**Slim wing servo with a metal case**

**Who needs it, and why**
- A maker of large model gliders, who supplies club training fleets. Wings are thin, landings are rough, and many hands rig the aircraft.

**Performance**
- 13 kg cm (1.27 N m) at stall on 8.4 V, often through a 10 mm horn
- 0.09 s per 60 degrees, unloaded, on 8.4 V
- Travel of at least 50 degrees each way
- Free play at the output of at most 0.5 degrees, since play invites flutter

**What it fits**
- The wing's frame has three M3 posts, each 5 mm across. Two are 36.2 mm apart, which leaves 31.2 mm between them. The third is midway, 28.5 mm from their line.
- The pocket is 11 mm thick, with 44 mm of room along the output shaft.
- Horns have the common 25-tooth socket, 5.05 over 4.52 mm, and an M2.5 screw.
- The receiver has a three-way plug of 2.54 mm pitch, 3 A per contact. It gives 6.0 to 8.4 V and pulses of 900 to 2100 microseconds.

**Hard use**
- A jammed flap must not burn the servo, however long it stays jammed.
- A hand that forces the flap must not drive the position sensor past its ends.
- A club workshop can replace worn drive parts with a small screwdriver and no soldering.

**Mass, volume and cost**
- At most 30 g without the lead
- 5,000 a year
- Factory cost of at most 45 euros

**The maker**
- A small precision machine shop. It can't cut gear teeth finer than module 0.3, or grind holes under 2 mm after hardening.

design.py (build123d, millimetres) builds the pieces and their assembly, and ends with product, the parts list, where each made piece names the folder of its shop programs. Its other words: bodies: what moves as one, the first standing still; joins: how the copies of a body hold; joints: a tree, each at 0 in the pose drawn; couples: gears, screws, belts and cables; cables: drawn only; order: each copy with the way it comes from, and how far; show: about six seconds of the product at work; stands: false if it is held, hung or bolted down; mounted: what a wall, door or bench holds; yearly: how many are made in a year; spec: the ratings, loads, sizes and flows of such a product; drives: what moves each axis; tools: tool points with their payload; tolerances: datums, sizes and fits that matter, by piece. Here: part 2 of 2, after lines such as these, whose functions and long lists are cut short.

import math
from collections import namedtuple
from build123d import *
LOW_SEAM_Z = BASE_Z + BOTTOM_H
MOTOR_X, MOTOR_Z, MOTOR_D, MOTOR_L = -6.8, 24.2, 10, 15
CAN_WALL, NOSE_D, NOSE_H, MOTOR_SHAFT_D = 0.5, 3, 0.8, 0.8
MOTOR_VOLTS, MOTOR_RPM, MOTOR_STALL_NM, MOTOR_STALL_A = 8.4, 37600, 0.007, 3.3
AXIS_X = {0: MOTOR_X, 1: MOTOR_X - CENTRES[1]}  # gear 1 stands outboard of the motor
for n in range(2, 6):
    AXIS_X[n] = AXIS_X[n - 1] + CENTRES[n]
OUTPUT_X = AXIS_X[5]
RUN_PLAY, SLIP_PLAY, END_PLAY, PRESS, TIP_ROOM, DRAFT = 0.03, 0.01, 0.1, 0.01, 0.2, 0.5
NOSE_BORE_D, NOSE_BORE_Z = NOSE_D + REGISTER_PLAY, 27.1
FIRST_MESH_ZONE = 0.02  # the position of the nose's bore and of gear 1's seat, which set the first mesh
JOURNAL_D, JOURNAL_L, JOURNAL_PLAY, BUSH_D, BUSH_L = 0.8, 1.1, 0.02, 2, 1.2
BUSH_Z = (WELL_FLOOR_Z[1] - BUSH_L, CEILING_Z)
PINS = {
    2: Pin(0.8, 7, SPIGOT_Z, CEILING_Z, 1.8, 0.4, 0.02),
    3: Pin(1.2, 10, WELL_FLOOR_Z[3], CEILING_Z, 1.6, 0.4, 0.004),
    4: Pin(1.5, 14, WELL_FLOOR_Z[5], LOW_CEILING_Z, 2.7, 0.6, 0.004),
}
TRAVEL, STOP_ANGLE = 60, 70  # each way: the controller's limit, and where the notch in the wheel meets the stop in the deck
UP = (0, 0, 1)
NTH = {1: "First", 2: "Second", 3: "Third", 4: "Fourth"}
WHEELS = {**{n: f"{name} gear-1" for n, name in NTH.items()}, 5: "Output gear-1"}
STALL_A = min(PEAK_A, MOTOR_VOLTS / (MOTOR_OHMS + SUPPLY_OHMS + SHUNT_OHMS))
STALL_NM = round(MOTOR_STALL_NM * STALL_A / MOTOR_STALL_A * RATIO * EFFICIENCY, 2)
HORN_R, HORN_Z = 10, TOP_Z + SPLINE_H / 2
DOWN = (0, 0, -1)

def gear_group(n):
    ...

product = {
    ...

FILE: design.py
    "order": [
        {"put": ["Middle case-1"]},
        {"put": ["Output bush-1", "Gear bush-1", *(f"{NTH[n]} pin-1" for n in PINS)], "from": UP, "travel": 12},
        {"group": "motor", "steps": [
            {"put": ["Motor can-1", "Motor cap-1", "Motor rotor-1"]},
            {"put": ["Motor pinion-1"], "from": UP, "travel": 4},
        ]},
        {"put": ["@motor"], "from": DOWN, "travel": 20},
        {"put": ["Potentiometer-1", "Wiper shaft-1"], "from": DOWN, "travel": 14},
        {"put": [f"{NTH[n]} shim-1" for n in PINS], "from": UP, "travel": 14},  # GREASE goes on pins, shims and bushes, and on each gear's teeth
        {"put": [WHEELS[1]], "from": UP, "travel": 12},
        {"group": "last stage", "steps": [gear_group(4), {"put": ["@gear 4"]}, {"put": [WHEELS[5]], "from": (1, 0, 0), "travel": 8}]},
        {"put": ["@last stage"], "from": UP, "travel": 16},  # in mesh, since wheel 4 lies in the output's waist
        gear_group(3),
        {"put": ["@gear 3"], "from": UP, "travel": 14},
        {"put": [WHEELS[2]], "from": UP, "travel": 12},
        {"put": [f"{NTH[n]} shim-2" for n in PINS], "from": UP, "travel": 8},
        {"group": "top", "steps": [
            {"put": ["Top case-1"]},
            {"put": ["Gear bush-2"], "from": DOWN, "travel": 10},
            *[{"put": [f"Upper bearing outer-{k}", f"Upper bearing inner-{k}"], "from": DOWN, "travel": 10} for k in (1, 2)],
        ]},
        {"put": ["@top"], "from": UP, "travel": 14},
        {"put": ["Board-1"], "from": DOWN, "travel": 5},  # over the motor's tags, onto the post; all wires are soldered in the open
        {"put": ["Board screw-1"], "from": DOWN, "travel": 6},
        {"put": ["Grommet-1"], "from": DOWN, "travel": 3},  # threaded on the lead before that is soldered
        {"group": "bottom", "steps": [
            {"put": ["Bottom case-1"]},
            {"put": ["Insulator-1"], "from": UP, "travel": 14},
        ]},
        {"put": ["@bottom"], "from": DOWN, "travel": 14},
        {"put": [f"Case screw-{k}" for k in range(1, 5)], "from": UP, "travel": 23},
        {"put": ["Plug-1"], "from": (0, -1, 0), "travel": 10},  # it comes crimped to the bought lead
    ],
    "show": [
        {"move": {"output": TRAVEL}, "seconds": 1.2},
        {"move": {"output": -TRAVEL}, "seconds": 2},
        {"move": {"output": TRAVEL / 3}, "seconds": 1.2},
        {"move": {"output": -TRAVEL / 3}, "seconds": 0.8},
        {"move": {"output": 0}, "seconds": 0.8},
    ],
    "tolerances": {"Middle case": {"general": "ISO 2768-mK", "features": [
        {"at": [MOTOR_X, 0, MOTOR_Z + NOSE_H - LOW_SEAM_Z], "d": NOSE_BORE_D, "position": FIRST_MESH_ZONE},
        {"at": [AXIS_X[1], 0, BUSH_Z[0] + BUSH_L / 2 - LOW_SEAM_Z], "d": BUSH_D - PRESS, "position": FIRST_MESH_ZONE},
    ]}},
    "stands": False,
    "mounted": ["Top case-1", "Bottom case-1"],
    "spec": {
        "grams": 27,
        "volts": MOTOR_VOLTS,
        "watts": round(MOTOR_VOLTS * STALL_A),
        "loads": [
            {"joint": "output", "newton_metres": STALL_NM},
            {"on": "Output gear-1", "newtons": 1000 * STALL_NM / HORN_R, "way": [0, 1, 0], "at": [OUTPUT_X, 0, HORN_Z]},
        ],
    },
}
